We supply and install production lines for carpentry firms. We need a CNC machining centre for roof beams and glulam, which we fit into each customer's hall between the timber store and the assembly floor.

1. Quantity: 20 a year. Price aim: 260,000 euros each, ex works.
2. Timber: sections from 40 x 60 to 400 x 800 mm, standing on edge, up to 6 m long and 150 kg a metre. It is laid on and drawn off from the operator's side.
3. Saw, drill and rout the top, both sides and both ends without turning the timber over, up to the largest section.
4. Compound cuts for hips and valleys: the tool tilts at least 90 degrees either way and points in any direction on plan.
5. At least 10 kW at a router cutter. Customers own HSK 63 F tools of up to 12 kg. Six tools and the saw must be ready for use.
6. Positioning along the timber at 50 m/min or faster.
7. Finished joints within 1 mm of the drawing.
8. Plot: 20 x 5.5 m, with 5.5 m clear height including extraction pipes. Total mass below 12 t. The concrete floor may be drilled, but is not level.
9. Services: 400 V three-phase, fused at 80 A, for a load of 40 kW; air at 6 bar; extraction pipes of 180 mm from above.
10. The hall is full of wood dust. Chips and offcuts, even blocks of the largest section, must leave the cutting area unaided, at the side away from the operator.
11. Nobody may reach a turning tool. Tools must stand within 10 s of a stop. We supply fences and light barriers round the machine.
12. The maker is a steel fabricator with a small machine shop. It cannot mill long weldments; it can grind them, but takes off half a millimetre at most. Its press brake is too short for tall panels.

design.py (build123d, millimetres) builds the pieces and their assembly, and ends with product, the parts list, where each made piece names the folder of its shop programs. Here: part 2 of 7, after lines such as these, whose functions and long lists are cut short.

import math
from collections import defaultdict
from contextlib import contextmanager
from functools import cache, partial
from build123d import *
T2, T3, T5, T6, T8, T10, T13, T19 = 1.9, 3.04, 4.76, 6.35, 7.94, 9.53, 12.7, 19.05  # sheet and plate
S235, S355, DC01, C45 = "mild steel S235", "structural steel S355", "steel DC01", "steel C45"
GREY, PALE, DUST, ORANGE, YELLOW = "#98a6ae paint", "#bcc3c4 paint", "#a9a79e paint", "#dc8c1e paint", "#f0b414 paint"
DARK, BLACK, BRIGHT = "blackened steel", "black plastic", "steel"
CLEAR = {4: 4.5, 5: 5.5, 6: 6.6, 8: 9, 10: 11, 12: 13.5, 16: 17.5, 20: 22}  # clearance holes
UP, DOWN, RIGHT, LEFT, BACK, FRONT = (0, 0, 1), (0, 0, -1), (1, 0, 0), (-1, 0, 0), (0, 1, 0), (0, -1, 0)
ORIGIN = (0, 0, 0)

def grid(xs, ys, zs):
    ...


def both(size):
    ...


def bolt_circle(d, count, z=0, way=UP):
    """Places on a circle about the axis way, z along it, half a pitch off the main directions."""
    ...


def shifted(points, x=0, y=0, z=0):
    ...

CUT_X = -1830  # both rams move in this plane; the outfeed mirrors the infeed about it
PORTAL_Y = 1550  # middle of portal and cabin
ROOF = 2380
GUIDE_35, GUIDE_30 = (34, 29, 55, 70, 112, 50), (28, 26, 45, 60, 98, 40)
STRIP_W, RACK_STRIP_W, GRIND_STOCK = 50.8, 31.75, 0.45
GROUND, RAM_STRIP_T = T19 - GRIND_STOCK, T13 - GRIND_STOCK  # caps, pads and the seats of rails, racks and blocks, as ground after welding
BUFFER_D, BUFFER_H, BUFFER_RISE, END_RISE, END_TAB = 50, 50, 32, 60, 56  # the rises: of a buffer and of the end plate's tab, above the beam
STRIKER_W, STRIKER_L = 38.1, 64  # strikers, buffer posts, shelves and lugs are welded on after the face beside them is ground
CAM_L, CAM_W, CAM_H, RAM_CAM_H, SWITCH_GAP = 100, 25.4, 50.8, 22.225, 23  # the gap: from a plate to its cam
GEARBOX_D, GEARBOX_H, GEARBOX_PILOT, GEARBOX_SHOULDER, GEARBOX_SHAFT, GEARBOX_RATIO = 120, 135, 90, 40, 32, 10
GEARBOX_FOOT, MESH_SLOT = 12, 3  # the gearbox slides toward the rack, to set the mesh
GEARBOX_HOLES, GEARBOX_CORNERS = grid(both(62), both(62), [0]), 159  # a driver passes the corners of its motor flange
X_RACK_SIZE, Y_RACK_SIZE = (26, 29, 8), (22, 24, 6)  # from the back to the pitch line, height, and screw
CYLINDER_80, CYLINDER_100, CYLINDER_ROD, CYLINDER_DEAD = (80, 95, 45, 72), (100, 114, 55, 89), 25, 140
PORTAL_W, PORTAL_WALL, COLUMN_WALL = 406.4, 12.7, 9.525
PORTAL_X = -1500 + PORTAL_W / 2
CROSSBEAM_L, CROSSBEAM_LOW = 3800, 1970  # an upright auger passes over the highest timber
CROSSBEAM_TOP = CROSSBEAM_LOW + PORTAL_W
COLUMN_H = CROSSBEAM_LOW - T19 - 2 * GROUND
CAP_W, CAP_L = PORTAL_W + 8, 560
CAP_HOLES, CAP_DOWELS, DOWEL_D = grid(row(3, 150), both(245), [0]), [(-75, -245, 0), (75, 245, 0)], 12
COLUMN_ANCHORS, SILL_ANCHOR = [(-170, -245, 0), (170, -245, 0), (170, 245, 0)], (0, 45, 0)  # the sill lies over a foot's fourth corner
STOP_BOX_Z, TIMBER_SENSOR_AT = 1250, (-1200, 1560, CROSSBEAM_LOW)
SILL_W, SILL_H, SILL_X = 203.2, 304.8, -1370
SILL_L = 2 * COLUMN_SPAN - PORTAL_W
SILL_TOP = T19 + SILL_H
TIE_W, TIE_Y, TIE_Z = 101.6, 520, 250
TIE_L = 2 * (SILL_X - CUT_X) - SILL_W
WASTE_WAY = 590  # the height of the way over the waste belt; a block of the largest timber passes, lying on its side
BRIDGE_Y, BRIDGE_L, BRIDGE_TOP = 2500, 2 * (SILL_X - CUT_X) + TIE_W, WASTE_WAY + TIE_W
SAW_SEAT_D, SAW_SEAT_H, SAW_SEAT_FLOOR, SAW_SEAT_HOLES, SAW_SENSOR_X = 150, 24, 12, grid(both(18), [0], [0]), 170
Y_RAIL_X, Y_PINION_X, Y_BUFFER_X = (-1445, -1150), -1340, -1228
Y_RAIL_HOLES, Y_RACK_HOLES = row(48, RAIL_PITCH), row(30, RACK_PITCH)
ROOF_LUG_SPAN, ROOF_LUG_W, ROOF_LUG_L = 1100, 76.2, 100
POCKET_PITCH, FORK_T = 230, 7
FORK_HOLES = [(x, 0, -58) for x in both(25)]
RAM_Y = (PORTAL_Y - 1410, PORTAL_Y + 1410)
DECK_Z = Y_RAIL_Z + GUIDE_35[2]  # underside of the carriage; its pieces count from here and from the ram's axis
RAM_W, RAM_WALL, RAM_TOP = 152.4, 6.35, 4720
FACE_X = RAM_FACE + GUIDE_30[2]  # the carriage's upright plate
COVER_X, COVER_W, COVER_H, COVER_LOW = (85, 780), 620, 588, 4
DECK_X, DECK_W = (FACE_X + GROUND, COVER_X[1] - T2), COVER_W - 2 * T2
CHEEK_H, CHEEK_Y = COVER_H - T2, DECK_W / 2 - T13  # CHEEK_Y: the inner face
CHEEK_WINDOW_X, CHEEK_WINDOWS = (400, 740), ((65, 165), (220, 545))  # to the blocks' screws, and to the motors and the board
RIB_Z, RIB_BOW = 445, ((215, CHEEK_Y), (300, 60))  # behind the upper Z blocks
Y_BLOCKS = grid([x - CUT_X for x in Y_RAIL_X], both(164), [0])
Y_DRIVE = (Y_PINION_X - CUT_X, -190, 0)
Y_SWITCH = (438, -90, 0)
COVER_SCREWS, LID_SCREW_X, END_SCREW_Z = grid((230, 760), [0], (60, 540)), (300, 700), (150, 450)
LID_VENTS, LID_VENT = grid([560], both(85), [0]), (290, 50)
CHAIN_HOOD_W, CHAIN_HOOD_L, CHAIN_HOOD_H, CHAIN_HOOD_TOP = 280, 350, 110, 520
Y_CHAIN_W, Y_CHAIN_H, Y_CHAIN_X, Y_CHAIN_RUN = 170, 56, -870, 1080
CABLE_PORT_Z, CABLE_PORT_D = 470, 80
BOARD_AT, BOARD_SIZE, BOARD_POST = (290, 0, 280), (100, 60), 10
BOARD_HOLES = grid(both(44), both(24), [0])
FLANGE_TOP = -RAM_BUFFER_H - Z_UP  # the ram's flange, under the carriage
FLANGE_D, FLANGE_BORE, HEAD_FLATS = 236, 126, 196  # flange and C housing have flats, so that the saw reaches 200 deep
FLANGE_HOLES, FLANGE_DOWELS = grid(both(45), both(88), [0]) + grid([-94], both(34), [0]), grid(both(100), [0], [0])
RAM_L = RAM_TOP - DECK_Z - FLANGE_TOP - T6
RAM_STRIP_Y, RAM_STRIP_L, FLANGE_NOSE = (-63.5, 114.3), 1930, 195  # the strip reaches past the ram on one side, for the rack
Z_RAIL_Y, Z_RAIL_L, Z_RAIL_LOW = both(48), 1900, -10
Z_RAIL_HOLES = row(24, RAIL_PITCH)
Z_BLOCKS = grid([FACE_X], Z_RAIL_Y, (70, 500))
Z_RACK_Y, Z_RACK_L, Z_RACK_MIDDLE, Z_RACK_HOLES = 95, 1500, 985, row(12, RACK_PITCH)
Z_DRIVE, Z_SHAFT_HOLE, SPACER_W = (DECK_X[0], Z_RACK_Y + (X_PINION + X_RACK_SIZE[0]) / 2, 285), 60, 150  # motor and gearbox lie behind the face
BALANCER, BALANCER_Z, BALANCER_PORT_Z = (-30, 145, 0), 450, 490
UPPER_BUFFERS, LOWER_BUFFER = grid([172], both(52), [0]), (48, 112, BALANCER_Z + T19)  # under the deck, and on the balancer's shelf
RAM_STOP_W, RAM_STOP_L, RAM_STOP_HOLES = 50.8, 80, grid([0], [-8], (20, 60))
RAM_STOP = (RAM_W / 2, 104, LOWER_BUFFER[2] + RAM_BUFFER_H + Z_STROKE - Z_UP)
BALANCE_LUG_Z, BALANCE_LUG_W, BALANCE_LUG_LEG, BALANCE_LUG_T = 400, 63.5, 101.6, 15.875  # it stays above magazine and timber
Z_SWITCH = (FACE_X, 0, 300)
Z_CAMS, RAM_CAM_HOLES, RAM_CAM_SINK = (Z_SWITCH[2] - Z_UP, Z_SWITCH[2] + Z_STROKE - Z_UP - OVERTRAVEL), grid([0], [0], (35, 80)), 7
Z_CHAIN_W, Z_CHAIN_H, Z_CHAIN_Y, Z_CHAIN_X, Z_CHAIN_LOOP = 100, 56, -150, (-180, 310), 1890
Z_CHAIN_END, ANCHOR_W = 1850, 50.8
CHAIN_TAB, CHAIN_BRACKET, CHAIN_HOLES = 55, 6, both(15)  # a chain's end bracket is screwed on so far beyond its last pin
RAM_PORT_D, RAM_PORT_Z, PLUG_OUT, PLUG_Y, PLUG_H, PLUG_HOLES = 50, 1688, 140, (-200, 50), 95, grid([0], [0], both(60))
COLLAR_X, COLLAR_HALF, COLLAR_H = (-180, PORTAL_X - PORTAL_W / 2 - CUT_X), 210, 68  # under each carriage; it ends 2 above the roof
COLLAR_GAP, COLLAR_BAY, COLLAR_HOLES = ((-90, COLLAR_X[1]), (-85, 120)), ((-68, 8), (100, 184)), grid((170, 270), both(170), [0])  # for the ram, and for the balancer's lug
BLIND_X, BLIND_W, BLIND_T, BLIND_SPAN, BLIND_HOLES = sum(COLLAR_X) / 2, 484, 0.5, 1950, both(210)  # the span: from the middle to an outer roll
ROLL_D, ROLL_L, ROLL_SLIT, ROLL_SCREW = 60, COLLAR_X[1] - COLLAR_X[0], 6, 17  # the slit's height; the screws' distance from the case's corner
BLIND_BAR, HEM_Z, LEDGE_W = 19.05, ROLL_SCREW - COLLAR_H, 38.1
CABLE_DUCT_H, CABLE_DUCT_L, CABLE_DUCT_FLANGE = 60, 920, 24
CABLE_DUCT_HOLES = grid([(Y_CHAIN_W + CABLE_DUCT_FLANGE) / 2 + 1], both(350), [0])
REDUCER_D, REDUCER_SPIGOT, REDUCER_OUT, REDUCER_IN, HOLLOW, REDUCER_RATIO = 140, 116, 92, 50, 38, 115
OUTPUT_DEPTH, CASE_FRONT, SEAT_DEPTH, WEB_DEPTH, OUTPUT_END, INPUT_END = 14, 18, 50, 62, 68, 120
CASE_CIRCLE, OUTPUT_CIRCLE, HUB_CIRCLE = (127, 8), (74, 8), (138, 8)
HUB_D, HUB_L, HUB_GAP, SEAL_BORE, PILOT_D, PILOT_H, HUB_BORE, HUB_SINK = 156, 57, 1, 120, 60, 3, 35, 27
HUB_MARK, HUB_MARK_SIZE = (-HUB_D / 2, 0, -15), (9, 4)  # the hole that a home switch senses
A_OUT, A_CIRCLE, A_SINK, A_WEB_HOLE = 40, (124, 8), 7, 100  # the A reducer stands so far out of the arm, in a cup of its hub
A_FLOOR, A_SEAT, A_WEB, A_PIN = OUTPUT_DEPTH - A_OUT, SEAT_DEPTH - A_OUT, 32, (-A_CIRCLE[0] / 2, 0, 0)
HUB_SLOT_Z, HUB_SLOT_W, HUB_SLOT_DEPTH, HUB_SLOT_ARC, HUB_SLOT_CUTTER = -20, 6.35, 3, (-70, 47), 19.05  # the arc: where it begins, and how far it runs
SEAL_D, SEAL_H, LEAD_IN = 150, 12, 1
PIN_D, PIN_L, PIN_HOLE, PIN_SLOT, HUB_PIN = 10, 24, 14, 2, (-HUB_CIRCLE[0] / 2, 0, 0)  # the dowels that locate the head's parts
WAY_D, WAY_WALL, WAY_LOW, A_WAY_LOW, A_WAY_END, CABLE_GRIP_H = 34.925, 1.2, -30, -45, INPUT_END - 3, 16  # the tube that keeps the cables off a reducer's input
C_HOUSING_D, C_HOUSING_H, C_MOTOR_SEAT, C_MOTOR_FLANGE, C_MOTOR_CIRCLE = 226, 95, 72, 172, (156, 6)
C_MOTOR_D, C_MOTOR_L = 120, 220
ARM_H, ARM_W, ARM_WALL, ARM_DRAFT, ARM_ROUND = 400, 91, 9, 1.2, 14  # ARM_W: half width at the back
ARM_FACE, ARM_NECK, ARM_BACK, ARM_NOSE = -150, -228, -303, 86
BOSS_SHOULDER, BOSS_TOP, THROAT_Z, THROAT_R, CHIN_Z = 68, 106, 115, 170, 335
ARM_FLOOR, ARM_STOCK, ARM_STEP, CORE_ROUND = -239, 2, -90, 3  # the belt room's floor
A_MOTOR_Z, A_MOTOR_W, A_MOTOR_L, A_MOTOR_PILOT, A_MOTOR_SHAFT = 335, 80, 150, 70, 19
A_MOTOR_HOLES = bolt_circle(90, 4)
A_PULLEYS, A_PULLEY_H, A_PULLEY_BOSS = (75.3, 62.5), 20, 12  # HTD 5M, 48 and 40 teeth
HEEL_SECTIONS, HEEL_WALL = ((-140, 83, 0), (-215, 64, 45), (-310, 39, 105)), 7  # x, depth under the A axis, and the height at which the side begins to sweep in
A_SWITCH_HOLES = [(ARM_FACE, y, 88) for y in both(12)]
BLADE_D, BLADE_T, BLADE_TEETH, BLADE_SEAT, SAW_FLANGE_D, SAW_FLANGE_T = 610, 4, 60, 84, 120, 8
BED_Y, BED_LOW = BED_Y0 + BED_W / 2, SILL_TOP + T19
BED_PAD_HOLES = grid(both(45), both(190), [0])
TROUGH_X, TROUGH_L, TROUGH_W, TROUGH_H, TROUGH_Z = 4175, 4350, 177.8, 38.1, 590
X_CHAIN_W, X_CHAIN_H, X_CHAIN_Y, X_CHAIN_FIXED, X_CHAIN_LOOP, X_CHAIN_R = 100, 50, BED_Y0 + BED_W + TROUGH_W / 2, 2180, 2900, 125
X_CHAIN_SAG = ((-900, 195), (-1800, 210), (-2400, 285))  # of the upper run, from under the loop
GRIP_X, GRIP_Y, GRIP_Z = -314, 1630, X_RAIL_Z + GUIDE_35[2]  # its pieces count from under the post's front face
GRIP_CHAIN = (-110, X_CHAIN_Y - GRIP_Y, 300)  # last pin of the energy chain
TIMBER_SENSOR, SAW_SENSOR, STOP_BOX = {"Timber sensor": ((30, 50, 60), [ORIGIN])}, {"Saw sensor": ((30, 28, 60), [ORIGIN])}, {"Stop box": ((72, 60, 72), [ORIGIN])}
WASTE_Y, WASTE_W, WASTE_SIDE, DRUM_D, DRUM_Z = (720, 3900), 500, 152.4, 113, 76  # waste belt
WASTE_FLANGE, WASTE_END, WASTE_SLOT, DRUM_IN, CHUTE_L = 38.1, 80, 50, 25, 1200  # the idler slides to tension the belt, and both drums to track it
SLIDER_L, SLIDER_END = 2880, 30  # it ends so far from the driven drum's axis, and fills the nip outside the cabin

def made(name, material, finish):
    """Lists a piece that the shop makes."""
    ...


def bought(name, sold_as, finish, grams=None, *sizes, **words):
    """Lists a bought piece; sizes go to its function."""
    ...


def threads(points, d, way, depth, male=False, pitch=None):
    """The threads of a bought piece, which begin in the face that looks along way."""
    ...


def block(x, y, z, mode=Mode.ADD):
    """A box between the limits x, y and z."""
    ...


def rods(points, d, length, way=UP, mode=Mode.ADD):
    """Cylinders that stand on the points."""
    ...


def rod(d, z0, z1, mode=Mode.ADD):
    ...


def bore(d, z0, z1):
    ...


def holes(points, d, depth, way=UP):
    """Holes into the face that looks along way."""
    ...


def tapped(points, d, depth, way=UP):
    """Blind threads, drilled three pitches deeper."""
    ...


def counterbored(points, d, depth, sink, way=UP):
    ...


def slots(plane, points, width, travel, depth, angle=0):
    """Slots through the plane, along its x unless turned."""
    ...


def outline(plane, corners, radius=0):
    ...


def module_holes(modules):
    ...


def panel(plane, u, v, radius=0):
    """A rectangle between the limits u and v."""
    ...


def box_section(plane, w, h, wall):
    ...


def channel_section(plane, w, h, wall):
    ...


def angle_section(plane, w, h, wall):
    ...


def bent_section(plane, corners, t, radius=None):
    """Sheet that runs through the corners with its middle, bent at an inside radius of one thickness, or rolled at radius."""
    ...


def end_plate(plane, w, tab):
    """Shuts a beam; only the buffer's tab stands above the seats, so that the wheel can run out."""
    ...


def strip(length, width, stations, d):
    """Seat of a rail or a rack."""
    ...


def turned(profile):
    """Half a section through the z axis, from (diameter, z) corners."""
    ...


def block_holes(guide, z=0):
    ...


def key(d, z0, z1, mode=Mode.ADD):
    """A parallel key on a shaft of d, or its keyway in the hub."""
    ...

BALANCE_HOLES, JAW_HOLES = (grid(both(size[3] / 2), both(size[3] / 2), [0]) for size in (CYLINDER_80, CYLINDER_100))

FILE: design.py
def make_belt(large, small, span, width, thick):
    """Round a pulley at the origin and one along x; teeth left out."""
    lean = math.asin((large - small) / 2 / span)
    with BuildPart() as part:
        with BuildSketch():
            for grow, mode in ((thick, Mode.ADD), (0.02, Mode.SUBTRACT)):
                a, b = large / 2 + grow, small / 2 + grow
                p, q = (a * math.sin(lean), a * math.cos(lean)), (span + b * math.sin(lean), b * math.cos(lean))
                with BuildLine():
                    Line(p, q)
                    ThreePointArc(q, (span + b, 0), (q[0], -q[1]))
                    Line((q[0], -q[1]), (p[0], -p[1]))
                    ThreePointArc((p[0], -p[1]), (-a, 0), p)
                make_face(mode=mode)
        extrude(amount=width)
    return part.part


bought("A belt", "toothed belt HTD 890-5M-15", "black rubber", 50, *A_PULLEYS, A_MOTOR_Z, 15, 1.8, material="rubber CR")(make_belt)
bought("Waste belt", "conveyor belt 440 wide, spliced in place", "#2c5a3c plastic", 9000, DRUM_D, DRUM_D, WASTE_Y[1] - WASTE_Y[0], WASTE_W - 2 * DRUM_IN - 10, 2.5, material="rubber NBR")(make_belt)


def set_screw_z(height, boss):
    return -boss / 2 if boss else height / 2


def make_pulley(d, height, shaft, boss):
    """Keyed, with a set screw opposite the key: sunk well below the teeth, or in a boss beside them."""
    with BuildPart() as part:
        rod(d, -boss, height)
        rods([ORIGIN, (0, 0, height - 1.5)], d + 6, 1.5)
        bore(shaft + 0.02, -boss, height)
        key(shaft, -boss, height, Mode.SUBTRACT)
        holes([(-d / 2, 0, set_screw_z(height, boss))], 5, d / 2, LEFT)
    return part.part


# teeth, grams, and diameter, height, bore and boss
PULLEYS = {"A motor pulley": ("40-5M-15", 420, (A_PULLEYS[1], A_PULLEY_H, A_MOTOR_SHAFT, 0)),
           "A input pulley": ("48-5M-15 with boss", 600, (A_PULLEYS[0], A_PULLEY_H, REDUCER_IN, A_PULLEY_BOSS))}
for pulley, (teeth, grams, size) in PULLEYS.items():
    bought(pulley, f"toothed pulley HTD {teeth}, bore {size[2]}", BRIGHT, grams, *size, threads=threads([(-size[0] / 2, 0, set_screw_z(*size[1::2]))], 5, LEFT, (size[0] - size[2]) / 2))(make_pulley)


def make_energy_chain(path, width, height, pitch):
    """Links along a path that runs anticlockwise in the XZ plane: two side plates and two bars each, and a bracket on the outside at both ends."""
    count = round(path.length / pitch)
    pins = [path @ (k / count) for k in range(count + 1)]
    links = [Pos((a + b) / 2) * Rot(Z=math.degrees(math.atan2((b - a).Y, (b - a).X))) for a, b in zip(pins, pins[1:])]
    ends = [(path @ 0, -(path % 0), 1), (path @ 1, path % 1, -1)]
    with BuildSketch(Plane.XZ) as side:
        for k in range(2):  # outer and inner links in turn
            with Locations(*links[k::2]):
                SlotCenterToCenter(path.length / count, height - 0.4 - 2.4 * k)
        with Locations(*pins[1:-1]):
            Circle(height / 5, mode=Mode.SUBTRACT)
    with BuildSketch(Plane.XZ) as bars:
        with Locations(*links), Locations(*[(0, z) for z in both(height / 2 - 4)]):
            Rectangle(pitch * 0.45, 6)
    with BuildPart() as part:
        extrude(bars.sketch, width / 2 - 4, both=True)
        for y in both(width / 2 - 4):
            extrude(side.sketch.moved(Pos(Y=y)), 4, both=True)
        for pin, out, hand in ends:
            outer = Vector(-out.Y, 0, out.X) * hand
            bracket = Plane(Vector(pin.X, 0, pin.Y) + outer * height / 2, x_dir=(out.X, 0, out.Y), z_dir=-outer)
            extrude(panel(bracket, (-15, CHAIN_TAB + 12), both(width / 2 - 2)), CHAIN_BRACKET, dir=-outer)
            rods([bracket.from_local_coords((CHAIN_TAB, y)) for y in CHAIN_HOLES], CLEAR[6], CHAIN_BRACKET, -outer, Mode.SUBTRACT)
    return part.part


Y_CHAIN_R = (DECK_Z + CHAIN_HOOD_TOP - T3 - Y_CHAIN_H - ROOF) / 2
Y_CHAIN_LOOP, Y_CHAIN_END = CHAIN_HOOD_L / 2 + 25, 130  # the loop's centre from the ram; the last pin from the loop
X_CHAIN_Z = TROUGH_Z + T6 + X_CHAIN_H / 2


def upper_run():
    """The sagging part of the conveyor's chain, as far as its last link."""
    end = (GRIP_X + GRIP_CHAIN[0] + 90 - X_CHAIN_LOOP, GRIP_Z + GRIP_CHAIN[2] - X_CHAIN_Z)
    return Spline((0, 2 * X_CHAIN_R), *X_CHAIN_SAG, end, tangents=[(-1, 0), (-1, 0)])


@bought("X chain", "energy chain 100 x 50, R125, with end brackets", BLACK, 9000, material="PA6")
def make_x_chain():
    """Origin under the loop's centre."""
    run = upper_run()
    with BuildLine() as path:
        Line((X_CHAIN_FIXED - X_CHAIN_LOOP, 0), (0, 0))
        ThreePointArc((0, 0), (X_CHAIN_R, X_CHAIN_R), (0, 2 * X_CHAIN_R))
        add(run)
        PolarLine(run @ 1, 90, 180)
    return make_energy_chain(path.wire(), X_CHAIN_W, X_CHAIN_H, 90)


@bought("Y chain", "energy chain 170 x 56, R250, with end brackets", BLACK, 5500, material="PA6")
def make_y_chain():
    with BuildLine() as path:
        Line((-Y_CHAIN_RUN, 0), (0, 0))
        ThreePointArc((0, 0), (Y_CHAIN_R, Y_CHAIN_R), (0, 2 * Y_CHAIN_R))
        Line((0, 2 * Y_CHAIN_R), (-Y_CHAIN_END, 2 * Y_CHAIN_R))
    return make_energy_chain(path.wire(), Y_CHAIN_W, Y_CHAIN_H, 90)


Z_CHAIN_FOOT = COVER_H + CHAIN_TAB + 30


@bought("Z chain", "energy chain 100 x 56, R250, with end brackets", BLACK, 4000, material="PA6")
def make_z_chain():
    ram, lid = Z_CHAIN_X
    with BuildLine() as path:
        Line((lid, Z_CHAIN_FOOT), (lid, Z_CHAIN_LOOP))
        ThreePointArc((lid, Z_CHAIN_LOOP), ((ram + lid) / 2, Z_CHAIN_LOOP + (lid - ram) / 2), (ram, Z_CHAIN_LOOP))
        Line((ram, Z_CHAIN_LOOP), (ram, Z_CHAIN_END))
    return make_energy_chain(path.wire(), Z_CHAIN_W, Z_CHAIN_H, 75)


# ================================================================ portal
@made("Column", S355, GREY)
def make_column():
    with BuildPart() as part:
        extrude(box_section(Plane.XY, PORTAL_W, PORTAL_W, COLUMN_WALL), COLUMN_H)
        holes([(PORTAL_W / 2, 0, 200)], 25, COLUMN_WALL, RIGHT)  # vent
        holes(shifted(module_holes(STOP_BOX), 0, -PORTAL_W / 2, STOP_BOX_Z - T19), 5, COLUMN_WALL, FRONT)
    return part.part


@made("Column foot", S355, GREY)
def make_column_foot():
    with BuildPart() as part:
        extrude(panel(Plane.XY, both(CAP_W / 2), both(CAP_L / 2), 10), T19)
        holes(COLUMN_ANCHORS, CLEAR[20], T19, DOWN)
    return part.part


@made("Column cap", S355, GREY)
def make_column_cap():
    with BuildPart() as part:
        extrude(panel(Plane.XY, both(CAP_W / 2), both(CAP_L / 2), 10), GROUND)
        holes(CAP_HOLES, CLEAR[16], GROUND, DOWN)
        holes(CAP_DOWELS, DOWEL_D, GROUND, DOWN)
    return part.part


@made("Crossbeam pad", S355, GREY)
def make_crossbeam_pad():
    with BuildPart() as part:
        extrude(panel(Plane.XY, both(CAP_W / 2), both(CAP_L / 2), 10), GROUND)
        holes(CAP_HOLES, 16, GROUND, DOWN)
        holes(CAP_DOWELS, DOWEL_D + 0.02, GROUND, DOWN)
    return part.part


@made("Sill", S355, GREY)
def make_sill():
    with BuildPart() as part:
        extrude(box_section(Plane.XZ, SILL_W, SILL_H, PORTAL_WALL), SILL_L / 2, both=True)
        holes(shifted(BED_PAD_HOLES, 0, BED_Y - PORTAL_Y, SILL_H / 2), 12, PORTAL_WALL)
    return part.part


@made("Sill foot", S355, GREY)
def make_sill_foot():
    with BuildPart() as part:
        extrude(panel(Plane.XY, both(SILL_W / 2), (-120, 80), 10), T19)
        holes([SILL_ANCHOR], CLEAR[20], T19, DOWN)
    return part.part


@made("Sill tie", S355, GREY)
def make_sill_tie():
    with BuildPart() as part:
        extrude(box_section(Plane.YZ, TIE_W, TIE_W, T6), TIE_L / 2, both=True)
        holes([(0, 0, -TIE_W / 2)], 9, T6, DOWN)  # vent
    return part.part


@made("Sill bridge", S355, GREY)
def make_sill_bridge():
    """Ties the sills over the waste belt, and carries the saw's seat."""
    with BuildPart() as part:
        extrude(box_section(Plane.YZ, TIE_W, TIE_W, T6), BRIDGE_L / 2, both=True)
        holes(shifted(SAW_SEAT_HOLES, z=TIE_W / 2), 8, T6)
        holes([(SAW_SENSOR_X + z, 0, TIE_W / 2) for _, _, z in module_holes(SAW_SENSOR)], 5, T6)
    return part.part


@made("Bridge post", S355, GREY)
def make_bridge_post():
    with BuildPart() as part:
        extrude(box_section(Plane.XY, TIE_W, TIE_W, T6), WASTE_WAY - SILL_TOP)
        holes([(0, TIE_W / 2, 40)], 9, T6, BACK)  # vent
    return part.part


SAW_SEAT_TOP = SAW_SEAT_H + SAW_FLANGE_T - 1
SAW_SEAT_CUP = [(SAW_FLANGE_D + 9, SAW_SEAT_TOP), (SAW_FLANGE_D + 1, SAW_SEAT_TOP - 4), (SAW_FLANGE_D + 1, SAW_SEAT_H), (96, SAW_SEAT_H), (96, SAW_SEAT_FLOOR)]


@made("Saw seat", "acetal (POM)", BLACK)
def make_saw_seat():
    """The saw is put down here by its clamping flange, with the blade flat and the shank up."""
    with BuildPart() as part:
        revolve(turned([(0, 0), (SAW_SEAT_D, 0), (SAW_SEAT_D, SAW_SEAT_TOP), *SAW_SEAT_CUP, (0, SAW_SEAT_FLOOR)]), Axis.Z)
        holes(SAW_SEAT_HOLES, CLEAR[8], SAW_SEAT_FLOOR, DOWN)
    return part.part


@made("Crossbeam", S355, GREY)
def make_crossbeam():
    x, y, _ = TIMBER_SENSOR_AT
    with BuildPart() as part:
        extrude(box_section(Plane.XZ, PORTAL_W, PORTAL_W, PORTAL_WALL), CROSSBEAM_L / 2, both=True)
        holes([(x - PORTAL_X, y - PORTAL_Y + z, -PORTAL_W / 2) for _, _, z in module_holes(TIMBER_SENSOR)], 5, PORTAL_WALL, DOWN)
    return part.part


@made("Crossbeam end", S355, GREY)
def make_crossbeam_end():
    with BuildPart() as part:
        extrude(end_plate(Plane.XZ, PORTAL_W, Y_BUFFER_X - PORTAL_X), T13 / 2, both=True)
        holes([(0, T13 / 2, 0)], 120, T13, BACK)
        holes([(Y_BUFFER_X - PORTAL_X, T13 / 2, PORTAL_W / 2 + BUFFER_RISE)], 10, T13, BACK)
    return part.part


@made("Crossbeam strip", S355, GREY)
def make_crossbeam_strip():
    return strip(CROSSBEAM_L, STRIP_W, Y_RAIL_HOLES, 8)


@made("Y rack strip", S355, GREY)
def make_y_rack_strip():
    return strip(CROSSBEAM_L, RACK_STRIP_W, Y_RACK_HOLES, Y_RACK_SIZE[2])


@made("Home cam", S235, GREY)
def make_home_cam():
    with BuildPart() as part:
        block(both(CAM_L / 2), both(CAM_W / 2), (0, CAM_H))
    return part.part


@made("Striker", S235, ORANGE)
def make_striker():
    """Hangs under a carriage or gripper, and meets the buffer."""
    with BuildPart() as part:
        block(both(T19 / 2), both(STRIKER_W / 2), (-STRIKER_L, 0))
    return part.part


BUFFER_DROP = DECK_Z - CROSSBEAM_TOP - BUFFER_RISE


@made("Buffer post", S235, ORANGE)
def make_buffer_post():
    """Its buffer meets the other carriage's, 100 before the covers would."""
    with BuildPart() as part:
        block(both(STRIP_W / 2), (-T19, 0), (-STRIKER_L, 0))
        holes([(0, 0, -BUFFER_DROP)], 10, T19, BACK)
    return part.part


ROOF_LUG_HOLE = 45


@made("Roof lug", S235, GREY)
def make_roof_lug():
    with BuildPart() as part:
        extrude(angle_section(Plane.XZ, ROOF_LUG_W, ROOF_LUG_W, T6), ROOF_LUG_L / 2, both=True)
        holes([(ROOF_LUG_HOLE, 0, 0)], 6, T6, DOWN)
    return part.part


@made("Magazine comb", S235, GREY)
def make_magazine_comb():
    """Stands out from a column; the origin is the lower of its two pockets, in the cutting plane."""
    root = PORTAL_X - PORTAL_W / 2 - CUT_X
    with BuildPart() as part:
        with BuildSketch(Plane.XZ) as comb:
            add(panel(Plane.XY, (root - 120, root), (-95, POCKET_PITCH - 36)))
            for z in (0, POCKET_PITCH):
                add(panel(Plane.XY, (-45, root), (z - 95, z - 36)))
            fillet(comb.vertices().filter_by(lambda v: v.X < root - 1), 10)
        extrude(amount=T13 / 2, both=True)
        holes([p for z in (0, POCKET_PITCH) for p in shifted(FORK_HOLES, 0, T13 / 2, z)], 6, T13, BACK)
    return part.part


WASTE_L = WASTE_Y[1] - WASTE_Y[0]


@made("Waste side", S235, GREY)
def make_waste_side():
    with BuildPart() as part:
        extrude(channel_section(Plane(ORIGIN, x_dir=UP, z_dir=BACK), WASTE_SIDE, WASTE_FLANGE, T5), WASTE_L / 2 - WASTE_END, both=True)
    return part.part


@made("Drum plate", S235, GREY)
def make_drum_plate():
    with BuildPart() as part:
        extrude(panel(Plane.YZ, both(WASTE_END), both(50)), T10 / 2, both=True)
        slots(Plane.YZ, [ORIGIN], CLEAR[12], WASTE_SLOT, T10)
    return part.part


@made("Waste slider", DC01, GREY)
def make_waste_slider():
    with BuildPart() as part:
        extrude(panel(Plane.XY, both(WASTE_W / 2), both(SLIDER_L / 2)), T3, dir=DOWN)
    return part.part


CHUTE = [(WASTE_W / 2, WASTE_SIDE + T3 / 2), (WASTE_W / 2 + 35, WASTE_SIDE + T3 / 2), (TIE_L / 2 - T3 / 2, 255), (TIE_L / 2 - T3 / 2, 295)]


@made("Chute", DC01, GREY)
def make_chute():
    with BuildPart() as part:
        extrude(bent_section(Plane.XZ, CHUTE, T3), CHUTE_L / 2, both=True)
    return part.part


DRUM_MOTOR, IDLER_DRUM = "drum motor 113 x 450, 400 V 0.25 kW, 0.4 m/s", "idler drum 113 x 450 with bearings"
DRUM_THREADS = threads([ORIGIN], 12, DOWN, 20) + threads([(0, 0, WASTE_W)], 12, UP, 20)


@bought("Drum motor axle", DRUM_MOTOR, BRIGHT, 7000, threads=DRUM_THREADS)
@bought("Idler axle", IDLER_DRUM, BRIGHT, 2500, threads=DRUM_THREADS)
def make_drum_axle():
    with BuildPart() as part:
        rod(25, 0, WASTE_W)
        rod(60, 45, WASTE_W - 45)
        bore(12, 0, 20)
        bore(12, WASTE_W - 20, WASTE_W)
    return part.part


@bought("Drum motor shell", DRUM_MOTOR, BRIGHT, 6000)
@bought("Idler shell", IDLER_DRUM, BRIGHT, 5000)
def make_drum_shell():
    with BuildPart() as part:
        rod(DRUM_D, DRUM_IN, WASTE_W - DRUM_IN)
        bore(25.1, 0, WASTE_W)
        bore(DRUM_D - 8, 44.9, WASTE_W - 44.9)
    return part.part


# ================================================================ carriages
def screw_places(blocks, guide):
    return [p for x, y, z in blocks for p in shifted(block_holes(guide), x, y, z)]


Z_BLOCK_HOLES = [(x, y + a, z + b) for x, y, z in Z_BLOCKS for a, b, _ in block_holes(GUIDE_30)]


@made("Carriage deck", S355, ORANGE)
def make_carriage_deck():
    with BuildPart() as part:
        extrude(panel(Plane.XY, DECK_X, both(DECK_W / 2)), GROUND)
        holes(screw_places(Y_BLOCKS, GUIDE_35), CLEAR[8], GROUND, DOWN)
        slots(Plane.XY, [Y_DRIVE], GEARBOX_PILOT + 0.4, MESH_SLOT, GROUND)
        holes(shifted(GEARBOX_HOLES, *Y_DRIVE) + UPPER_BUFFERS, 8, GROUND, DOWN)
        holes(COLLAR_HOLES, 6, GROUND, DOWN)
        holes([Y_SWITCH], 12, GROUND, DOWN)
    return part.part


@made("Carriage face", S355, ORANGE)
def make_carriage_face():
    with BuildPart() as part:
        extrude(panel(Plane.YZ, both(DECK_W / 2), (0, COVER_H)), GROUND, dir=RIGHT)
        holes(shifted(Z_BLOCK_HOLES, -FACE_X), CLEAR[8], GROUND, LEFT)
        holes(shifted([Z_SWITCH], -FACE_X), 12, GROUND, LEFT)
        holes([(0, BALANCER[1], BALANCER_PORT_Z)], 22, GROUND, LEFT)
        holes([(0, *Z_DRIVE[1:])], Z_SHAFT_HOLE, GROUND, LEFT)
        holes([(0, Z_DRIVE[1] + y, Z_DRIVE[2] + z) for y, z, _ in GEARBOX_HOLES], 8, GROUND, LEFT)
    return part.part


@made("Carriage rib", S355, ORANGE)
def make_carriage_rib():
    """Leads the upper Z blocks' load to the cheeks."""
    half = [(DECK_X[0], CHEEK_Y), *RIB_BOW]
    with BuildPart() as part:
        extrude(outline(Plane.XY, half + [(x, -y) for x, y in reversed(half)]), T19, dir=UP)
    return part.part


CHEEK_BOARD_HOLES = [(BOARD_AT[0] + x, 0, BOARD_AT[2] + z) for x, z, _ in BOARD_HOLES]
LID_SCREWS = grid(LID_SCREW_X, both(CHEEK_Y + T13 / 2), [0])
END_SCREWS = grid([COVER_X[1]], both(CHEEK_Y + T13 / 2), END_SCREW_Z)


@made("Carriage cheek", S355, ORANGE)
def make_carriage_cheek():
    with BuildPart() as part:
        with BuildSketch(Plane.XZ):
            add(panel(Plane.XY, DECK_X, (GROUND, CHEEK_H)))
            add([panel(Plane.XY, CHEEK_WINDOW_X, z, 30) for z in CHEEK_WINDOWS], mode=Mode.SUBTRACT)
        extrude(amount=-T13)
        holes(COVER_SCREWS, 6, T13, FRONT)
        holes(CHEEK_BOARD_HOLES, 4, T13, FRONT)
        tapped(grid(LID_SCREW_X, [T13 / 2], [CHEEK_H]), 6, 12)
        tapped(grid(DECK_X[1:], [T13 / 2], END_SCREW_Z), 6, 12, RIGHT)
    return part.part


@made("Gearbox spacer", S235, "zinc steel")
def make_gearbox_spacer():
    """Makes up for the lower Z blocks, so that the pinion meets its rack."""
    with BuildPart() as part:
        extrude(panel(Plane.XY, both(SPACER_W / 2), both(SPACER_W / 2), 10), T10, dir=UP)
        slots(Plane.XY, [ORIGIN], GEARBOX_PILOT + 0.4, MESH_SLOT, T10)
        holes(GEARBOX_HOLES, 9.6, T10, DOWN)
    return part.part


@made("Balancer shelf", S355, ORANGE)
def make_balancer_shelf():
    """Notched round the ram's rack; it carries the lower buffer too."""
    face = FACE_X - BALANCER[0]
    with BuildPart() as part:
        extrude(outline(Plane.XY, [(-55, -55), (100, -55), (100, -25), (face, -25), (face, 110), (-55, 55)]), T19, dir=UP)
        holes([ORIGIN], CYLINDER_80[2] + 0.4, T19, DOWN)
        holes(BALANCE_HOLES, CLEAR[10], T19, DOWN)
        holes([(LOWER_BUFFER[0] - BALANCER[0], LOWER_BUFFER[1] - BALANCER[1], T19)], 8, T19)
    return part.part


@made("Cover end", DC01, ORANGE)
def make_cover_end():
    with BuildPart() as part:
        extrude(panel(Plane.YZ.offset(COVER_X[1]), both(DECK_W / 2), (COVER_LOW, CHEEK_H)), T2, dir=LEFT)
        holes(END_SCREWS, CLEAR[6], T2, RIGHT)
        holes([(COVER_X[1], 0, CABLE_PORT_Z)], CABLE_PORT_D, T2, RIGHT)
    return part.part


@made("Cover side", DC01, ORANGE)
def make_cover_side():
    """Comes off by itself, for the motors and the board."""
    with BuildPart() as part:
        extrude(panel(Plane.XZ, COVER_X, (COVER_LOW, CHEEK_H)), T2 / 2, both=True)
        holes(shifted(COVER_SCREWS, y=T2 / 2), CLEAR[6], T2, BACK)
    return part.part


@made("Carriage lid", DC01, ORANGE)
def make_carriage_lid():
    with BuildPart() as part:
        with BuildSketch():
            add(panel(Plane.XY, (DECK_X[0] + 1, COVER_X[1]), both(COVER_W / 2), 2 * T2))
            with Locations(*LID_VENTS):
                RectangleRounded(*LID_VENT, 8, mode=Mode.SUBTRACT)
            with Locations((Z_CHAIN_X[1] - 15, Z_CHAIN_Y)):
                RectangleRounded(60, Z_CHAIN_W - 10, 12, mode=Mode.SUBTRACT)
        extrude(amount=-T2)
        holes(LID_SCREWS, CLEAR[6], T2)
    return part.part


HOOD_BEND = [(0, -T3 / 2), (CHAIN_HOOD_W - T3 / 2, -T3 / 2), (CHAIN_HOOD_W - T3 / 2, -CHAIN_HOOD_H)]
HOOD_HOLES = grid([Y_CHAIN_X - CUT_X - COVER_X[1] + x for x in CHAIN_HOLES], both(Y_CHAIN_LOOP - Y_CHAIN_END - CHAIN_TAB), [0])


@made("Chain hood", DC01, PALE)
def make_chain_hood():
    with BuildPart() as part:
        extrude(bent_section(Plane.XZ, HOOD_BEND, T3), CHAIN_HOOD_L / 2, both=True)
        holes(HOOD_HOLES, CLEAR[6], T3)
    return part.part


@made("Chain anchor", S235, ORANGE)
def make_chain_anchor():
    with BuildPart() as part:
        extrude(angle_section(Plane.XZ, ANCHOR_W, ANCHOR_W, T6), Z_CHAIN_W / 2, both=True)
        holes(grid([0], CHAIN_HOLES, [Z_CHAIN_FOOT - CHAIN_TAB - COVER_H]), 6, T6, LEFT)
    return part.part


BOARD_T = 1.6


@made("Sensor board", "FR4", "green")
def make_sensor_board():
    """Feeds a carriage's four home switches with 24 V, and shows their state."""
    with BuildPart() as part:
        extrude(panel(Plane.XY, both(BOARD_SIZE[0] / 2), both(BOARD_SIZE[1] / 2), 2), BOARD_T, dir=UP)
        holes(BOARD_HOLES, 4.3, BOARD_T, DOWN)
    return part.part


@bought("Board spacer", "spacer sleeve 8 x 4.3 x 10", "white plastic", 1, material="PA6")
def make_board_spacer():
    with BuildPart() as part:
        rod(8, 0, BOARD_POST)
        bore(4.3, 0, BOARD_POST)
    return part.part


# ================================================================ three roller blinds shut the rams' slot
COLLAR_BEND = [(side * (COLLAR_HALF - T2 / 2), z) for side, z in ((-1, -COLLAR_H), (-1, -T2 / 2), (1, -T2 / 2), (1, -COLLAR_H))]


@made("Collar", DC01, ORANGE)
def make_collar():
    """Shuts the slot round a ram, and slides on from its back; the blinds are screwed to its skirts"""
    with BuildPart() as part:
        extrude(bent_section(Plane.YZ.offset(BLIND_X), COLLAR_BEND, T2), ROLL_L / 2, both=True)
        for x, y in (COLLAR_GAP, COLLAR_BAY):
            block(x, y, (-T2, 0), Mode.SUBTRACT)
        holes(COLLAR_HOLES, CLEAR[6], T2)
        for way in (FRONT, BACK):
            holes(grid([BLIND_X + x for x in BLIND_HOLES], [way[1] * COLLAR_HALF], [HEM_Z]), CLEAR[5], T2, way)
    return part.part


@made("Collar end", DC01, ORANGE)
def make_collar_end():
    with BuildPart() as part:
        extrude(panel(Plane.YZ, both(COLLAR_HALF), (-COLLAR_H, 0)), T2 / 2, both=True)
    return part.part


@made("Slot ledge", S235, GREY)
def make_slot_ledge():
    """Carries the blinds' edge along the crossbeam, level with the roof, and keeps the chips from the Y rails"""
    with BuildPart() as part:
        extrude(angle_section(Plane.XZ, LEDGE_W, LEDGE_W, T5), CROSSBEAM_L / 2, both=True)
    return part.part


BLIND = f"roller blind {BLIND_W} wide, of coated fabric, with its spring roll in a case; it pulls out to 3000"
BLIND_FINISH = "#b3a58c rubber"
ROLL_FOOT_HOLES, ROLL_BACK_HOLES = grid(BLIND_HOLES, [ROLL_SCREW - ROLL_D / 2], [0]), grid(BLIND_HOLES, [-ROLL_D / 2], [ROLL_SCREW])


@bought("Blind roll", BLIND, "#9d9382 paint", 2600, threads=threads(ROLL_FOOT_HOLES, 5, DOWN, 10) + threads(ROLL_BACK_HOLES, 5, FRONT, 10))
def make_blind_roll():
    """The blind leaves along y. Spring and wound fabric are drawn as one with the case"""
    with BuildPart() as part:
        rods([(-ROLL_L / 2, 0, ROLL_D / 2)], ROLL_D, ROLL_L, RIGHT)
        block(both(ROLL_L / 2), (-ROLL_D / 2, 0), (0, ROLL_D / 2))
        block(both(BLIND_W / 2 + 0.05), (0, ROLL_D), (ROLL_SLIT, ROLL_SLIT + BLIND_T + 0.05), Mode.SUBTRACT)
        holes(ROLL_FOOT_HOLES, 5, 10, DOWN)
        holes(ROLL_BACK_HOLES, 5, 10, FRONT)
    return part.part

@bought("Middle blind", BLIND, BLIND_FINISH, 650, RAM_Y[1] - RAM_Y[0] - 2 * COLLAR_HALF - ROLL_D / 2, ROLL_SLIT - ROLL_SCREW, material="fabric")
@bought("End blind", BLIND, BLIND_FINISH, 100, PORTAL_Y + BLIND_SPAN - RAM_Y[1] - COLLAR_HALF, ROOF + ROLL_SLIT - DECK_Z - HEM_Z, material="fabric")
def make_blind(length, low):
    """What is pulled out of the roll; the origin is its hem, between the screws. Drawn stiff, at its length at rest; it winds in as the carriages meet"""
    with BuildPart() as part:
        block(both(BLIND_W / 2), (0, length), (low, low + BLIND_T))
        block(both(BLIND_W / 2), (0, BLIND_T), (low, BLIND_BAR / 2))
        holes(grid(BLIND_HOLES, [0], [0]), CLEAR[5], BLIND_T, FRONT)
    return part.part


@made("Blind bar", S235, GREY)
def make_blind_bar():
    """Clamps a blind's hem to a collar"""
    with BuildPart() as part:
        block(both(BLIND_W / 2), (0, T6), both(BLIND_BAR / 2))
        holes(grid(BLIND_HOLES, [0], [0]), 5, T6, FRONT)
    return part.part


CABLE_DUCT_BEND = [(-Y_CHAIN_W / 2, 0), (-Y_CHAIN_W / 2, CABLE_DUCT_H), (Y_CHAIN_W / 2, CABLE_DUCT_H), (Y_CHAIN_W / 2, T2 / 2), (Y_CHAIN_W / 2 + CABLE_DUCT_FLANGE, T2 / 2)]


@made("Cable duct", DC01, DUST)
def make_cable_duct():
    """Runs on from the fixed end of one Y chain to the other's, over the roof's cable ports."""
    with BuildPart() as part:
        extrude(bent_section(Plane.XZ, CABLE_DUCT_BEND, T2), CABLE_DUCT_L / 2, both=True)
        holes(CABLE_DUCT_HOLES, CLEAR[6], T2, DOWN)
    return part.part


# ================================================================ rams
@made("Ram", S355, ORANGE)
def make_ram():
    with BuildPart() as part:
        extrude(box_section(Plane.XY, RAM_W, RAM_W, RAM_WALL), RAM_L)
        holes([(-RAM_W / 2, 0, RAM_PORT_Z - FLANGE_TOP)], RAM_PORT_D, RAM_WALL, LEFT)
        holes(shifted(PLUG_HOLES, -RAM_W / 2, 0, RAM_PORT_Z - FLANGE_TOP), 5, RAM_WALL, LEFT)
    return part.part


@made("Ram cap", S235, ORANGE)
def make_ram_cap():
    with BuildPart() as part:
        extrude(panel(Plane.XY, both(RAM_W / 2 - 2), both(RAM_W / 2 - 2), 2 * RAM_WALL - 2), T6)
    return part.part


@made("Ram flange", S355, ORANGE)
def make_ram_flange():
    """Carries the head; its nose meets the upper buffers"""
    with BuildPart() as part:
        with BuildSketch() as plate:
            Circle(FLANGE_D / 2)
            Rectangle(2 * FLANGE_D, HEAD_FLATS, mode=Mode.INTERSECT)
            add(panel(Plane.XY, (0, FLANGE_NOSE), both(75), 20))
            Circle(FLANGE_BORE / 2, mode=Mode.SUBTRACT)
        extrude(plate.sketch, GROUND)
        holes(FLANGE_HOLES, CLEAR[8], GROUND, DOWN)
        holes(FLANGE_DOWELS, PIN_D + 0.02, GROUND, DOWN)
    return part.part


@made("Balance lug", S355, ORANGE)
def make_balance_lug():
    """The balancer's rod pulls here; z = 0 is its upper face, and z points down the ram's wall"""
    with BuildPart() as part:
        extrude(angle_section(Plane.XZ, BALANCE_LUG_LEG, BALANCE_LUG_LEG, BALANCE_LUG_T), BALANCE_LUG_W / 2, both=True)
        holes([(BALANCER[1] - RAM_W / 2, 0, 0)], 21, BALANCE_LUG_T, DOWN)
    return part.part


@bought("Head plug", "bulkhead box with keyed plugs for 400 V 32 A and signals, and quick couplings for air and coolant", "#a58a5c paint", 2400)
def make_head_plug():
    """The head's leads end here, and come off with the head."""
    with BuildPart() as part:
        block((-PLUG_OUT, 0), PLUG_Y, both(PLUG_H / 2))
        chamfer(part.faces().sort_by(Axis.X)[0].edges(), 4)
        block((-3, 0), both(15), both(PLUG_H / 2 + 20))
        rods([ORIGIN], RAM_PORT_D - 0.4, 8, RIGHT)
        rods([ORIGIN], RAM_PORT_D - 6, 8, RIGHT, Mode.SUBTRACT)
        holes(PLUG_HOLES, CLEAR[5], 3, RIGHT)
    return part.part


Z_RAIL_MIDDLE = Z_RAIL_LOW + Z_RAIL_L / 2


@made("Ram strip", S355, ORANGE)
def make_ram_strip():
    """Below the rack it is narrower than the C housing, so that the saw reaches 200 deep beside the highest timber"""
    (near, far), step = RAM_STRIP_Y, Z_RACK_MIDDLE - Z_RACK_L / 2 - FLANGE_TOP
    with BuildPart() as part:
        extrude(outline(Plane.YZ, [(near, 0), (-near, 0), (-near, step), (far, step), (far, RAM_STRIP_L), (near, RAM_STRIP_L)]), RAM_STRIP_T, dir=LEFT)
        holes(shifted(grid([0], Z_RAIL_Y, Z_RAIL_HOLES), z=Z_RAIL_MIDDLE - FLANGE_TOP), 8, T13, RIGHT)
        holes(shifted(grid([0], [Z_RACK_Y], Z_RACK_HOLES), z=Z_RACK_MIDDLE - FLANGE_TOP), X_RACK_SIZE[2], T13, RIGHT)
        holes(shifted(RAM_STOP_HOLES, 0, RAM_STOP[1], RAM_STOP[2] - FLANGE_TOP), CLEAR[8], T13, RIGHT)
        holes([p for z in Z_CAMS for p in shifted(RAM_CAM_HOLES, z=z - FLANGE_TOP)], 6, T13, RIGHT)
    return part.part


@made("Ram cam", S235, ORANGE)
def make_ram_cam():
    """For the Z home switch"""
    with BuildPart() as part:
        block((0, RAM_CAM_H), both(CAM_W / 2), (0, CAM_L))
        counterbored(shifted(RAM_CAM_HOLES, RAM_CAM_H), 6, RAM_CAM_H, RAM_CAM_SINK, RIGHT)
    return part.part


@made("Ram stop", S235, ORANGE)
def make_ram_stop():
    """Behind the strip; it meets the lower buffer, and keeps the ram from leaving its blocks"""
    with BuildPart() as part:
        block((-RAM_STOP_W, 0), both(RAM_STOP_W / 2), (0, RAM_STOP_L))
        tapped(RAM_STOP_HOLES, 8, 20, RIGHT)
    return part.part


BRACKET_X, BRACKET_H = Z_CHAIN_X[0] - Z_CHAIN_H / 2, 110
BRACKET_BEND = [(40, -RAM_W / 2 - T5 / 2), (BRACKET_X - T5 / 2, -RAM_W / 2 - T5 / 2), (BRACKET_X - T5 / 2, Z_CHAIN_Y - Z_CHAIN_W / 2)]


@made("Ram chain bracket", S235, ORANGE)
def make_ram_chain_bracket():
    with BuildPart() as part:
        extrude(bent_section(Plane.XY, BRACKET_BEND, T5), BRACKET_H / 2, both=True)
        holes(grid([BRACKET_X], [Z_CHAIN_Y + y for y in CHAIN_HOLES], [0]), CLEAR[6], T5, RIGHT)
    return part.part


# ================================================================ heads
REDUCER = f"hollow-shaft cycloidal reducer size 140, {REDUCER_RATIO}:1, with crossed-roller bearing"
A_REDUCER = f"{REDUCER}, sealed, with long input shaft"


@bought("Reducer case", REDUCER, DARK, 2600, threads=threads(bolt_circle(*CASE_CIRCLE, SEAT_DEPTH), 6, UP, 16))
def make_reducer_case():
    with BuildPart() as part:
        rod(REDUCER_D - 0.04, CASE_FRONT, SEAT_DEPTH)
        rod(REDUCER_SPIGOT - 0.4, SEAT_DEPTH, WEB_DEPTH)
        bore(REDUCER_OUT + 0.1, 0, WEB_DEPTH)
        bore(104.1, 27.9, 42.1)  # race of the crossed rollers
        holes(bolt_circle(*CASE_CIRCLE, SEAT_DEPTH), 6, 16)
    return part.part


@bought("A reducer case", A_REDUCER, DARK, 2400)
def make_a_reducer_case():
    with BuildPart() as part:
        rod(REDUCER_D - 0.04, CASE_FRONT, SEAT_DEPTH)
        bore(REDUCER_OUT + 0.1, 0, SEAT_DEPTH)
        bore(104.1, 27.9, 42.1)  # race of the crossed rollers
        counterbored(bolt_circle(*A_CIRCLE, CASE_FRONT), 6, SEAT_DEPTH, A_SINK, DOWN)
    return part.part


@bought("Reducer output", REDUCER, BRIGHT, 2300)
@bought("A reducer output", A_REDUCER, BRIGHT, 2300)
def make_reducer_output():
    with BuildPart() as part:
        rod(REDUCER_OUT, OUTPUT_DEPTH, OUTPUT_END)
        rod(104, 28, 42)
        rod(PILOT_D - 0.04, OUTPUT_DEPTH - PILOT_H, OUTPUT_DEPTH)
        bore(REDUCER_IN + 0.1, 0, OUTPUT_END)
        bore(58.1, 29.9, 50.1)
        holes(bolt_circle(*OUTPUT_CIRCLE, OUTPUT_END), CLEAR[8], OUTPUT_END)
    return part.part


@bought("Reducer input", REDUCER, BRIGHT, 850, INPUT_END)
@bought("A reducer input", A_REDUCER, BRIGHT, 1100, INPUT_END + A_OUT)
def make_reducer_input(end):
    with BuildPart() as part:
        rod(REDUCER_IN, OUTPUT_DEPTH + 2, end)
        rod(58, 30, 50)
        key(REDUCER_IN, end - A_PULLEY_H, end)
        bore(HOLLOW, 0, end)
    return part.part


@bought("Lip seal", "radial shaft seal 120 x 150 x 12", "black rubber", 130, material="rubber NBR")
def make_lip_seal():
    with BuildPart() as part:
        revolve(turned([(SEAL_D + 0.3, 1), (SEAL_D + 0.3, 1 + SEAL_H), (SEAL_D - 12, 1 + SEAL_H), (SEAL_D - 12, 4), (126, 4), (124, 10), (SEAL_BORE - 0.6, 10), (SEAL_BORE - 0.6, 8), (122, 1)]), Axis.Z)
    return part.part


HUB_FACE = -HUB_GAP - HUB_L
HUB_PILOT = [(PILOT_D - 1.04, HUB_FACE - PILOT_H), (PILOT_D - 0.04, HUB_FACE - PILOT_H + 0.5), (PILOT_D - 0.04, HUB_FACE), (HUB_D - 2, HUB_FACE), (HUB_D, HUB_FACE + 1)]
HUB_RIM = [(HUB_D - 2, -HUB_GAP), (HUB_D, -HUB_GAP - 1)]
HUB_LAND = [(SEAL_BORE - 2, OUTPUT_DEPTH), (SEAL_BORE, OUTPUT_DEPTH - 2), (SEAL_BORE, -HUB_GAP)]
HUB_CUP = [(REDUCER_D + 2, -HUB_GAP), (REDUCER_D + 1, -HUB_GAP - 0.5), (REDUCER_D + 1, A_FLOOR)]
HUB_SLOT_R = (HUB_D + HUB_SLOT_CUTTER) / 2 - HUB_SLOT_DEPTH


def hub_inside(face):
    """The seat of the reducer's pilot, and the cable way."""
    return [(PILOT_D + 1, face), (PILOT_D, face - 0.5), (PILOT_D, face - 4), (HUB_BORE, face - 4), (HUB_BORE, HUB_FACE - PILOT_H)]


@made("C hub", C45, BRIGHT)
def make_c_hub():
    """Sits on the C reducer's output; z is the depth in the joint"""
    with BuildPart() as part:
        revolve(turned(HUB_PILOT + (HUB_LAND + HUB_RIM)[::-1] + hub_inside(OUTPUT_DEPTH)), Axis.Z)
        counterbored(bolt_circle(*HUB_CIRCLE, -HUB_GAP), 6, HUB_L, HUB_SINK)
        tapped(bolt_circle(*OUTPUT_CIRCLE, OUTPUT_DEPTH), 8, 20)
        holes([HUB_MARK], *HUB_MARK_SIZE, LEFT)
        holes(shifted([HUB_PIN], z=HUB_FACE), PIN_D + 0.02, PIN_HOLE, DOWN)
    return part.part


@made("A hub", C45, BRIGHT)
def make_a_hub():
    """A cup over the A reducer, whose narrow gap keeps the chips out; z is the depth in the joint."""
    with BuildPart() as part:
        revolve(turned(HUB_PILOT + HUB_RIM[::-1] + HUB_CUP + hub_inside(A_FLOOR)), Axis.Z)
        with BuildSketch(Plane.XY.offset(HUB_SLOT_Z)):
            with BuildLine(mode=Mode.PRIVATE):
                way = CenterArc((0, 0), HUB_SLOT_R, *HUB_SLOT_ARC)
            SlotArc(way, HUB_SLOT_CUTTER)
        extrude(amount=HUB_SLOT_W / 2, both=True, mode=Mode.SUBTRACT)
        counterbored(bolt_circle(*A_CIRCLE, A_FLOOR), 6, A_FLOOR - HUB_FACE, A_SINK)
        tapped(bolt_circle(*OUTPUT_CIRCLE, A_FLOOR), 8, 20)
        holes([HUB_MARK], *HUB_MARK_SIZE, LEFT)
        holes(shifted([A_PIN], z=HUB_FACE), PIN_D + 0.02, PIN_HOLE, DOWN)
    return part.part


def cable_way(low, end):
    """Turns with the hub, and reaches through the shaft that turns fast."""
    with BuildPart() as part:
        rod(WAY_D, low, end)
        bore(WAY_D - 2 * WAY_WALL, low, end)
    return part.part


@made("A cable way", "stainless steel 304", "stainless steel")
def make_a_cable_way():
    return cable_way(A_WAY_LOW, A_WAY_END)


@bought("Way bush", "rounded cable bush for a tube of 32.5 bore", BLACK, 3, material="PA6")
def make_way_bush():
    """The leads lie loose from here to the grip in the C hub, so the A axis twists 750 of their length"""
    with BuildPart() as part:
        rod(HOLLOW - 1, 0, 4)
        rod(WAY_D - 2 * WAY_WALL + 0.04, -8, 0)
        bore(WAY_D - 2 * WAY_WALL - 1.6, -8, 4)
        fillet(part.edges().group_by(Axis.Z)[-1].sort_by(SortBy.RADIUS)[0], 2.5)
    return part.part


@made("C cable way", "stainless steel 304", "stainless steel")
def make_c_cable_way():
    return cable_way(WAY_LOW, C_MOTOR_SEAT + C_MOTOR_L + 1)


# Diameter and place in the bundle of what runs through a hub.
HEAD_LANES = {"spindle": (14, 8, 0), "A": (10, -10, 0), "air": (6, -2, 0), "flow": (8, -2.5, 10.5), "return": (8, -2.5, -10.5), "switch": (5, 5, -11.5), "signals": (5, 5, 11.5)}


@bought("Cable grip", "slit multi-hole cable grip insert 35 x 16", "black rubber", 12, material="rubber NBR")
def make_cable_grip():
    """Holds the cables fast in the hub, so that their plugs take no twist"""
    with BuildPart() as part:
        rod(HUB_BORE + 0.3, -CABLE_GRIP_H, 0)
        for d, u, v in HEAD_LANES.values():
            holes([(u, -v, 0)], d - 0.4, CABLE_GRIP_H)
    return part.part


C_OUTSIDE = [(C_HOUSING_D - 30, 0), (C_HOUSING_D, 15), (C_HOUSING_D, C_HOUSING_H - 1), (C_HOUSING_D - 2, C_HOUSING_H)]
C_MOTOR_SIDE = [(C_MOTOR_FLANGE + 2, C_HOUSING_H), (C_MOTOR_FLANGE, C_HOUSING_H - 1), (C_MOTOR_FLANGE, C_MOTOR_SEAT), (REDUCER_D + 2, C_MOTOR_SEAT), (REDUCER_D + 2, WEB_DEPTH), (REDUCER_SPIGOT, WEB_DEPTH)]
C_REDUCER_SIDE = [(SEAL_D + 2 * LEAD_IN, 0), (SEAL_D, LEAD_IN), (SEAL_D, 1 + SEAL_H), (REDUCER_D + 2 * LEAD_IN, 1 + SEAL_H), (REDUCER_D, 1 + SEAL_H + LEAD_IN), (REDUCER_D, SEAT_DEPTH), (REDUCER_SPIGOT, SEAT_DEPTH)]
C_SWITCH_HOLES = [(-z, y, 0) for _, y, z in A_SWITCH_HOLES]


@made("C housing", C45, YELLOW)
def make_c_housing():
    """Carries the C reducer and its motor under the ram"""
    with BuildPart() as part:
        revolve(turned(C_OUTSIDE + C_MOTOR_SIDE + C_REDUCER_SIDE[::-1]), Axis.Z)
        holes(bolt_circle(*CASE_CIRCLE, WEB_DEPTH), CLEAR[6], WEB_DEPTH - SEAT_DEPTH)
        tapped(bolt_circle(*C_MOTOR_CIRCLE, C_MOTOR_SEAT), 6, 16)
        tapped(shifted(FLANGE_HOLES, z=C_HOUSING_H), 8, 20)
        holes(shifted(FLANGE_DOWELS, z=C_HOUSING_H), PIN_D, PIN_HOLE)
        tapped(C_SWITCH_HOLES, 4, 10, DOWN)
        for y in both(HEAD_FLATS / 2):
            block(both(C_HOUSING_D), (y, 2 * y), (0, C_HOUSING_H), Mode.SUBTRACT)
    return part.part


C_SERVO = "hollow-shaft AC servo motor 400 V 4 Nm 3000 rpm, 24 V brake, multi-turn encoder"
A_SERVO = "AC servo motor 400 V 4 Nm 3000 rpm, 24 V brake, multi-turn encoder"


@bought("C motor", C_SERVO, "black paint", 6000)
def make_c_motor():
    with BuildPart() as part:
        rod(C_MOTOR_FLANGE - 0.1, 0, 12)
        rod(C_MOTOR_D, 12, C_MOTOR_L)
        rods([(x, 0, C_MOTOR_L) for x in both(44)], 22, 20)
        bore(96, 0, 6)
        bore(64.1, 0, C_MOTOR_L - 30)
        bore(84.1, 59.9, 150.1)
        bore(HOLLOW, 0, C_MOTOR_L)
        holes(bolt_circle(*C_MOTOR_CIRCLE, 12), CLEAR[6], 12)
    return part.part


@bought("C rotor", C_SERVO, BRIGHT, 2500)
def make_c_rotor():
    with BuildPart() as part:
        rod(64, 10, C_MOTOR_L - 32)
        rod(84, 60, 150)
        bore(HOLLOW, 0, C_MOTOR_L)
        bore(REDUCER_IN + 0.02, 0, INPUT_END - C_MOTOR_SEAT + 2)
        key(REDUCER_IN, 0, INPUT_END - C_MOTOR_SEAT + 2, Mode.SUBTRACT)
    return part.part


A_SOCKET = (ARM_H - 37 - A_MOTOR_Z, 22, 15)  # above the shaft, diameter and length


@bought("A motor", A_SERVO, "black paint", 2900, threads=threads(A_MOTOR_HOLES, 6, DOWN, 12))
def make_a_motor():
    with BuildPart() as part:
        extrude(panel(Plane.XY, both(A_MOTOR_W / 2), both(A_MOTOR_W / 2), 6), A_MOTOR_L)
        rod(A_MOTOR_PILOT - 0.3, -3, 0)
        rods([(A_SOCKET[0], 0, A_MOTOR_L)], *A_SOCKET[1:])
        bore(A_MOTOR_SHAFT + 0.1, -3, 20)
        bore(44.1, 19.9, 110.1)
        holes(A_MOTOR_HOLES, 6, 12, DOWN)
    return part.part


A_PULLEY_X = ARM_FACE - INPUT_END  # outer face of both pulleys


@bought("A rotor", A_SERVO, BRIGHT, 900)
def make_a_rotor():
    with BuildPart() as part:
        rod(A_MOTOR_SHAFT, A_PULLEY_X - ARM_FLOOR, 20)
        rod(44, 20, 110)
        key(A_MOTOR_SHAFT, A_PULLEY_X - ARM_FLOOR, A_PULLEY_X - ARM_FLOOR + A_PULLEY_H)
    return part.part


ARM_SLOPE = math.tan(math.radians(ARM_DRAFT))
ARM_CROWN = ARM_H + 10  # top of the casting at its back


def arm_half_width(x, inset=0):
    return ARM_W - inset - (x - ARM_BACK) * ARM_SLOPE


def arm_side(inset, back, low=0):
    """The arm seen from the side: the neck sweeps over the spindle to the chin under the C axis."""
    r, centre, chin = THROAT_R + inset, ARM_NECK + THROAT_R, (ARM_NOSE + 20, CHIN_Z + inset)
    top = [(x, ARM_CROWN - 2.5 * inset - (x - ARM_BACK) * ARM_SLOPE) for x in (chin[0], back)]
    with BuildSketch(Plane.XZ) as sketch:
        with BuildLine():
            Polyline(chin, *top, (back, low), (centre - r, low), (centre - r, THROAT_Z))
            throat = CenterArc((centre, THROAT_Z), r, 180, -82)
            TangentArc(throat @ 1, chin, tangent=throat % 1)
        make_face()
    return sketch.sketch


def arm_plan(inset):
    """The arm seen from above: it narrows by the draft, and is round about the C axis."""
    ends = [(x, arm_half_width(x, inset)) for x in (ARM_BACK - 60, 0)]
    with BuildSketch() as sketch:
        with BuildLine():
            Polyline(ends[1], ends[0], (ends[0][0], -ends[0][1]), (0, -ends[1][1]))
            TangentArc(ends[1], (0, -ends[1][1]), tangent=(1, -ARM_SLOPE))
        make_face()
    return sketch.sketch


@cache
def arm_heel(inset):
    """What the arm keeps of its lower end: half ellipses that sweep up and in toward the back."""
    with BuildPart() as part:
        for x, low, high in HEEL_SECTIONS:
            w = arm_half_width(x, inset) + 1
            with BuildSketch(Plane.YZ.offset(x)):
                with BuildLine():
                    EllipticalCenterArc((0, high), w, high + low - inset, start_angle=180, arc_size=180)
                    Polyline((w, high), (w, 2 * ARM_H), (-w, 2 * ARM_H), (-w, high))
                make_face()
        loft()
        block((HEEL_SECTIONS[0][0], 2 * ARM_NOSE), both(2 * ARM_W), (BOSS_TOP, 2 * ARM_H))
    return part.part
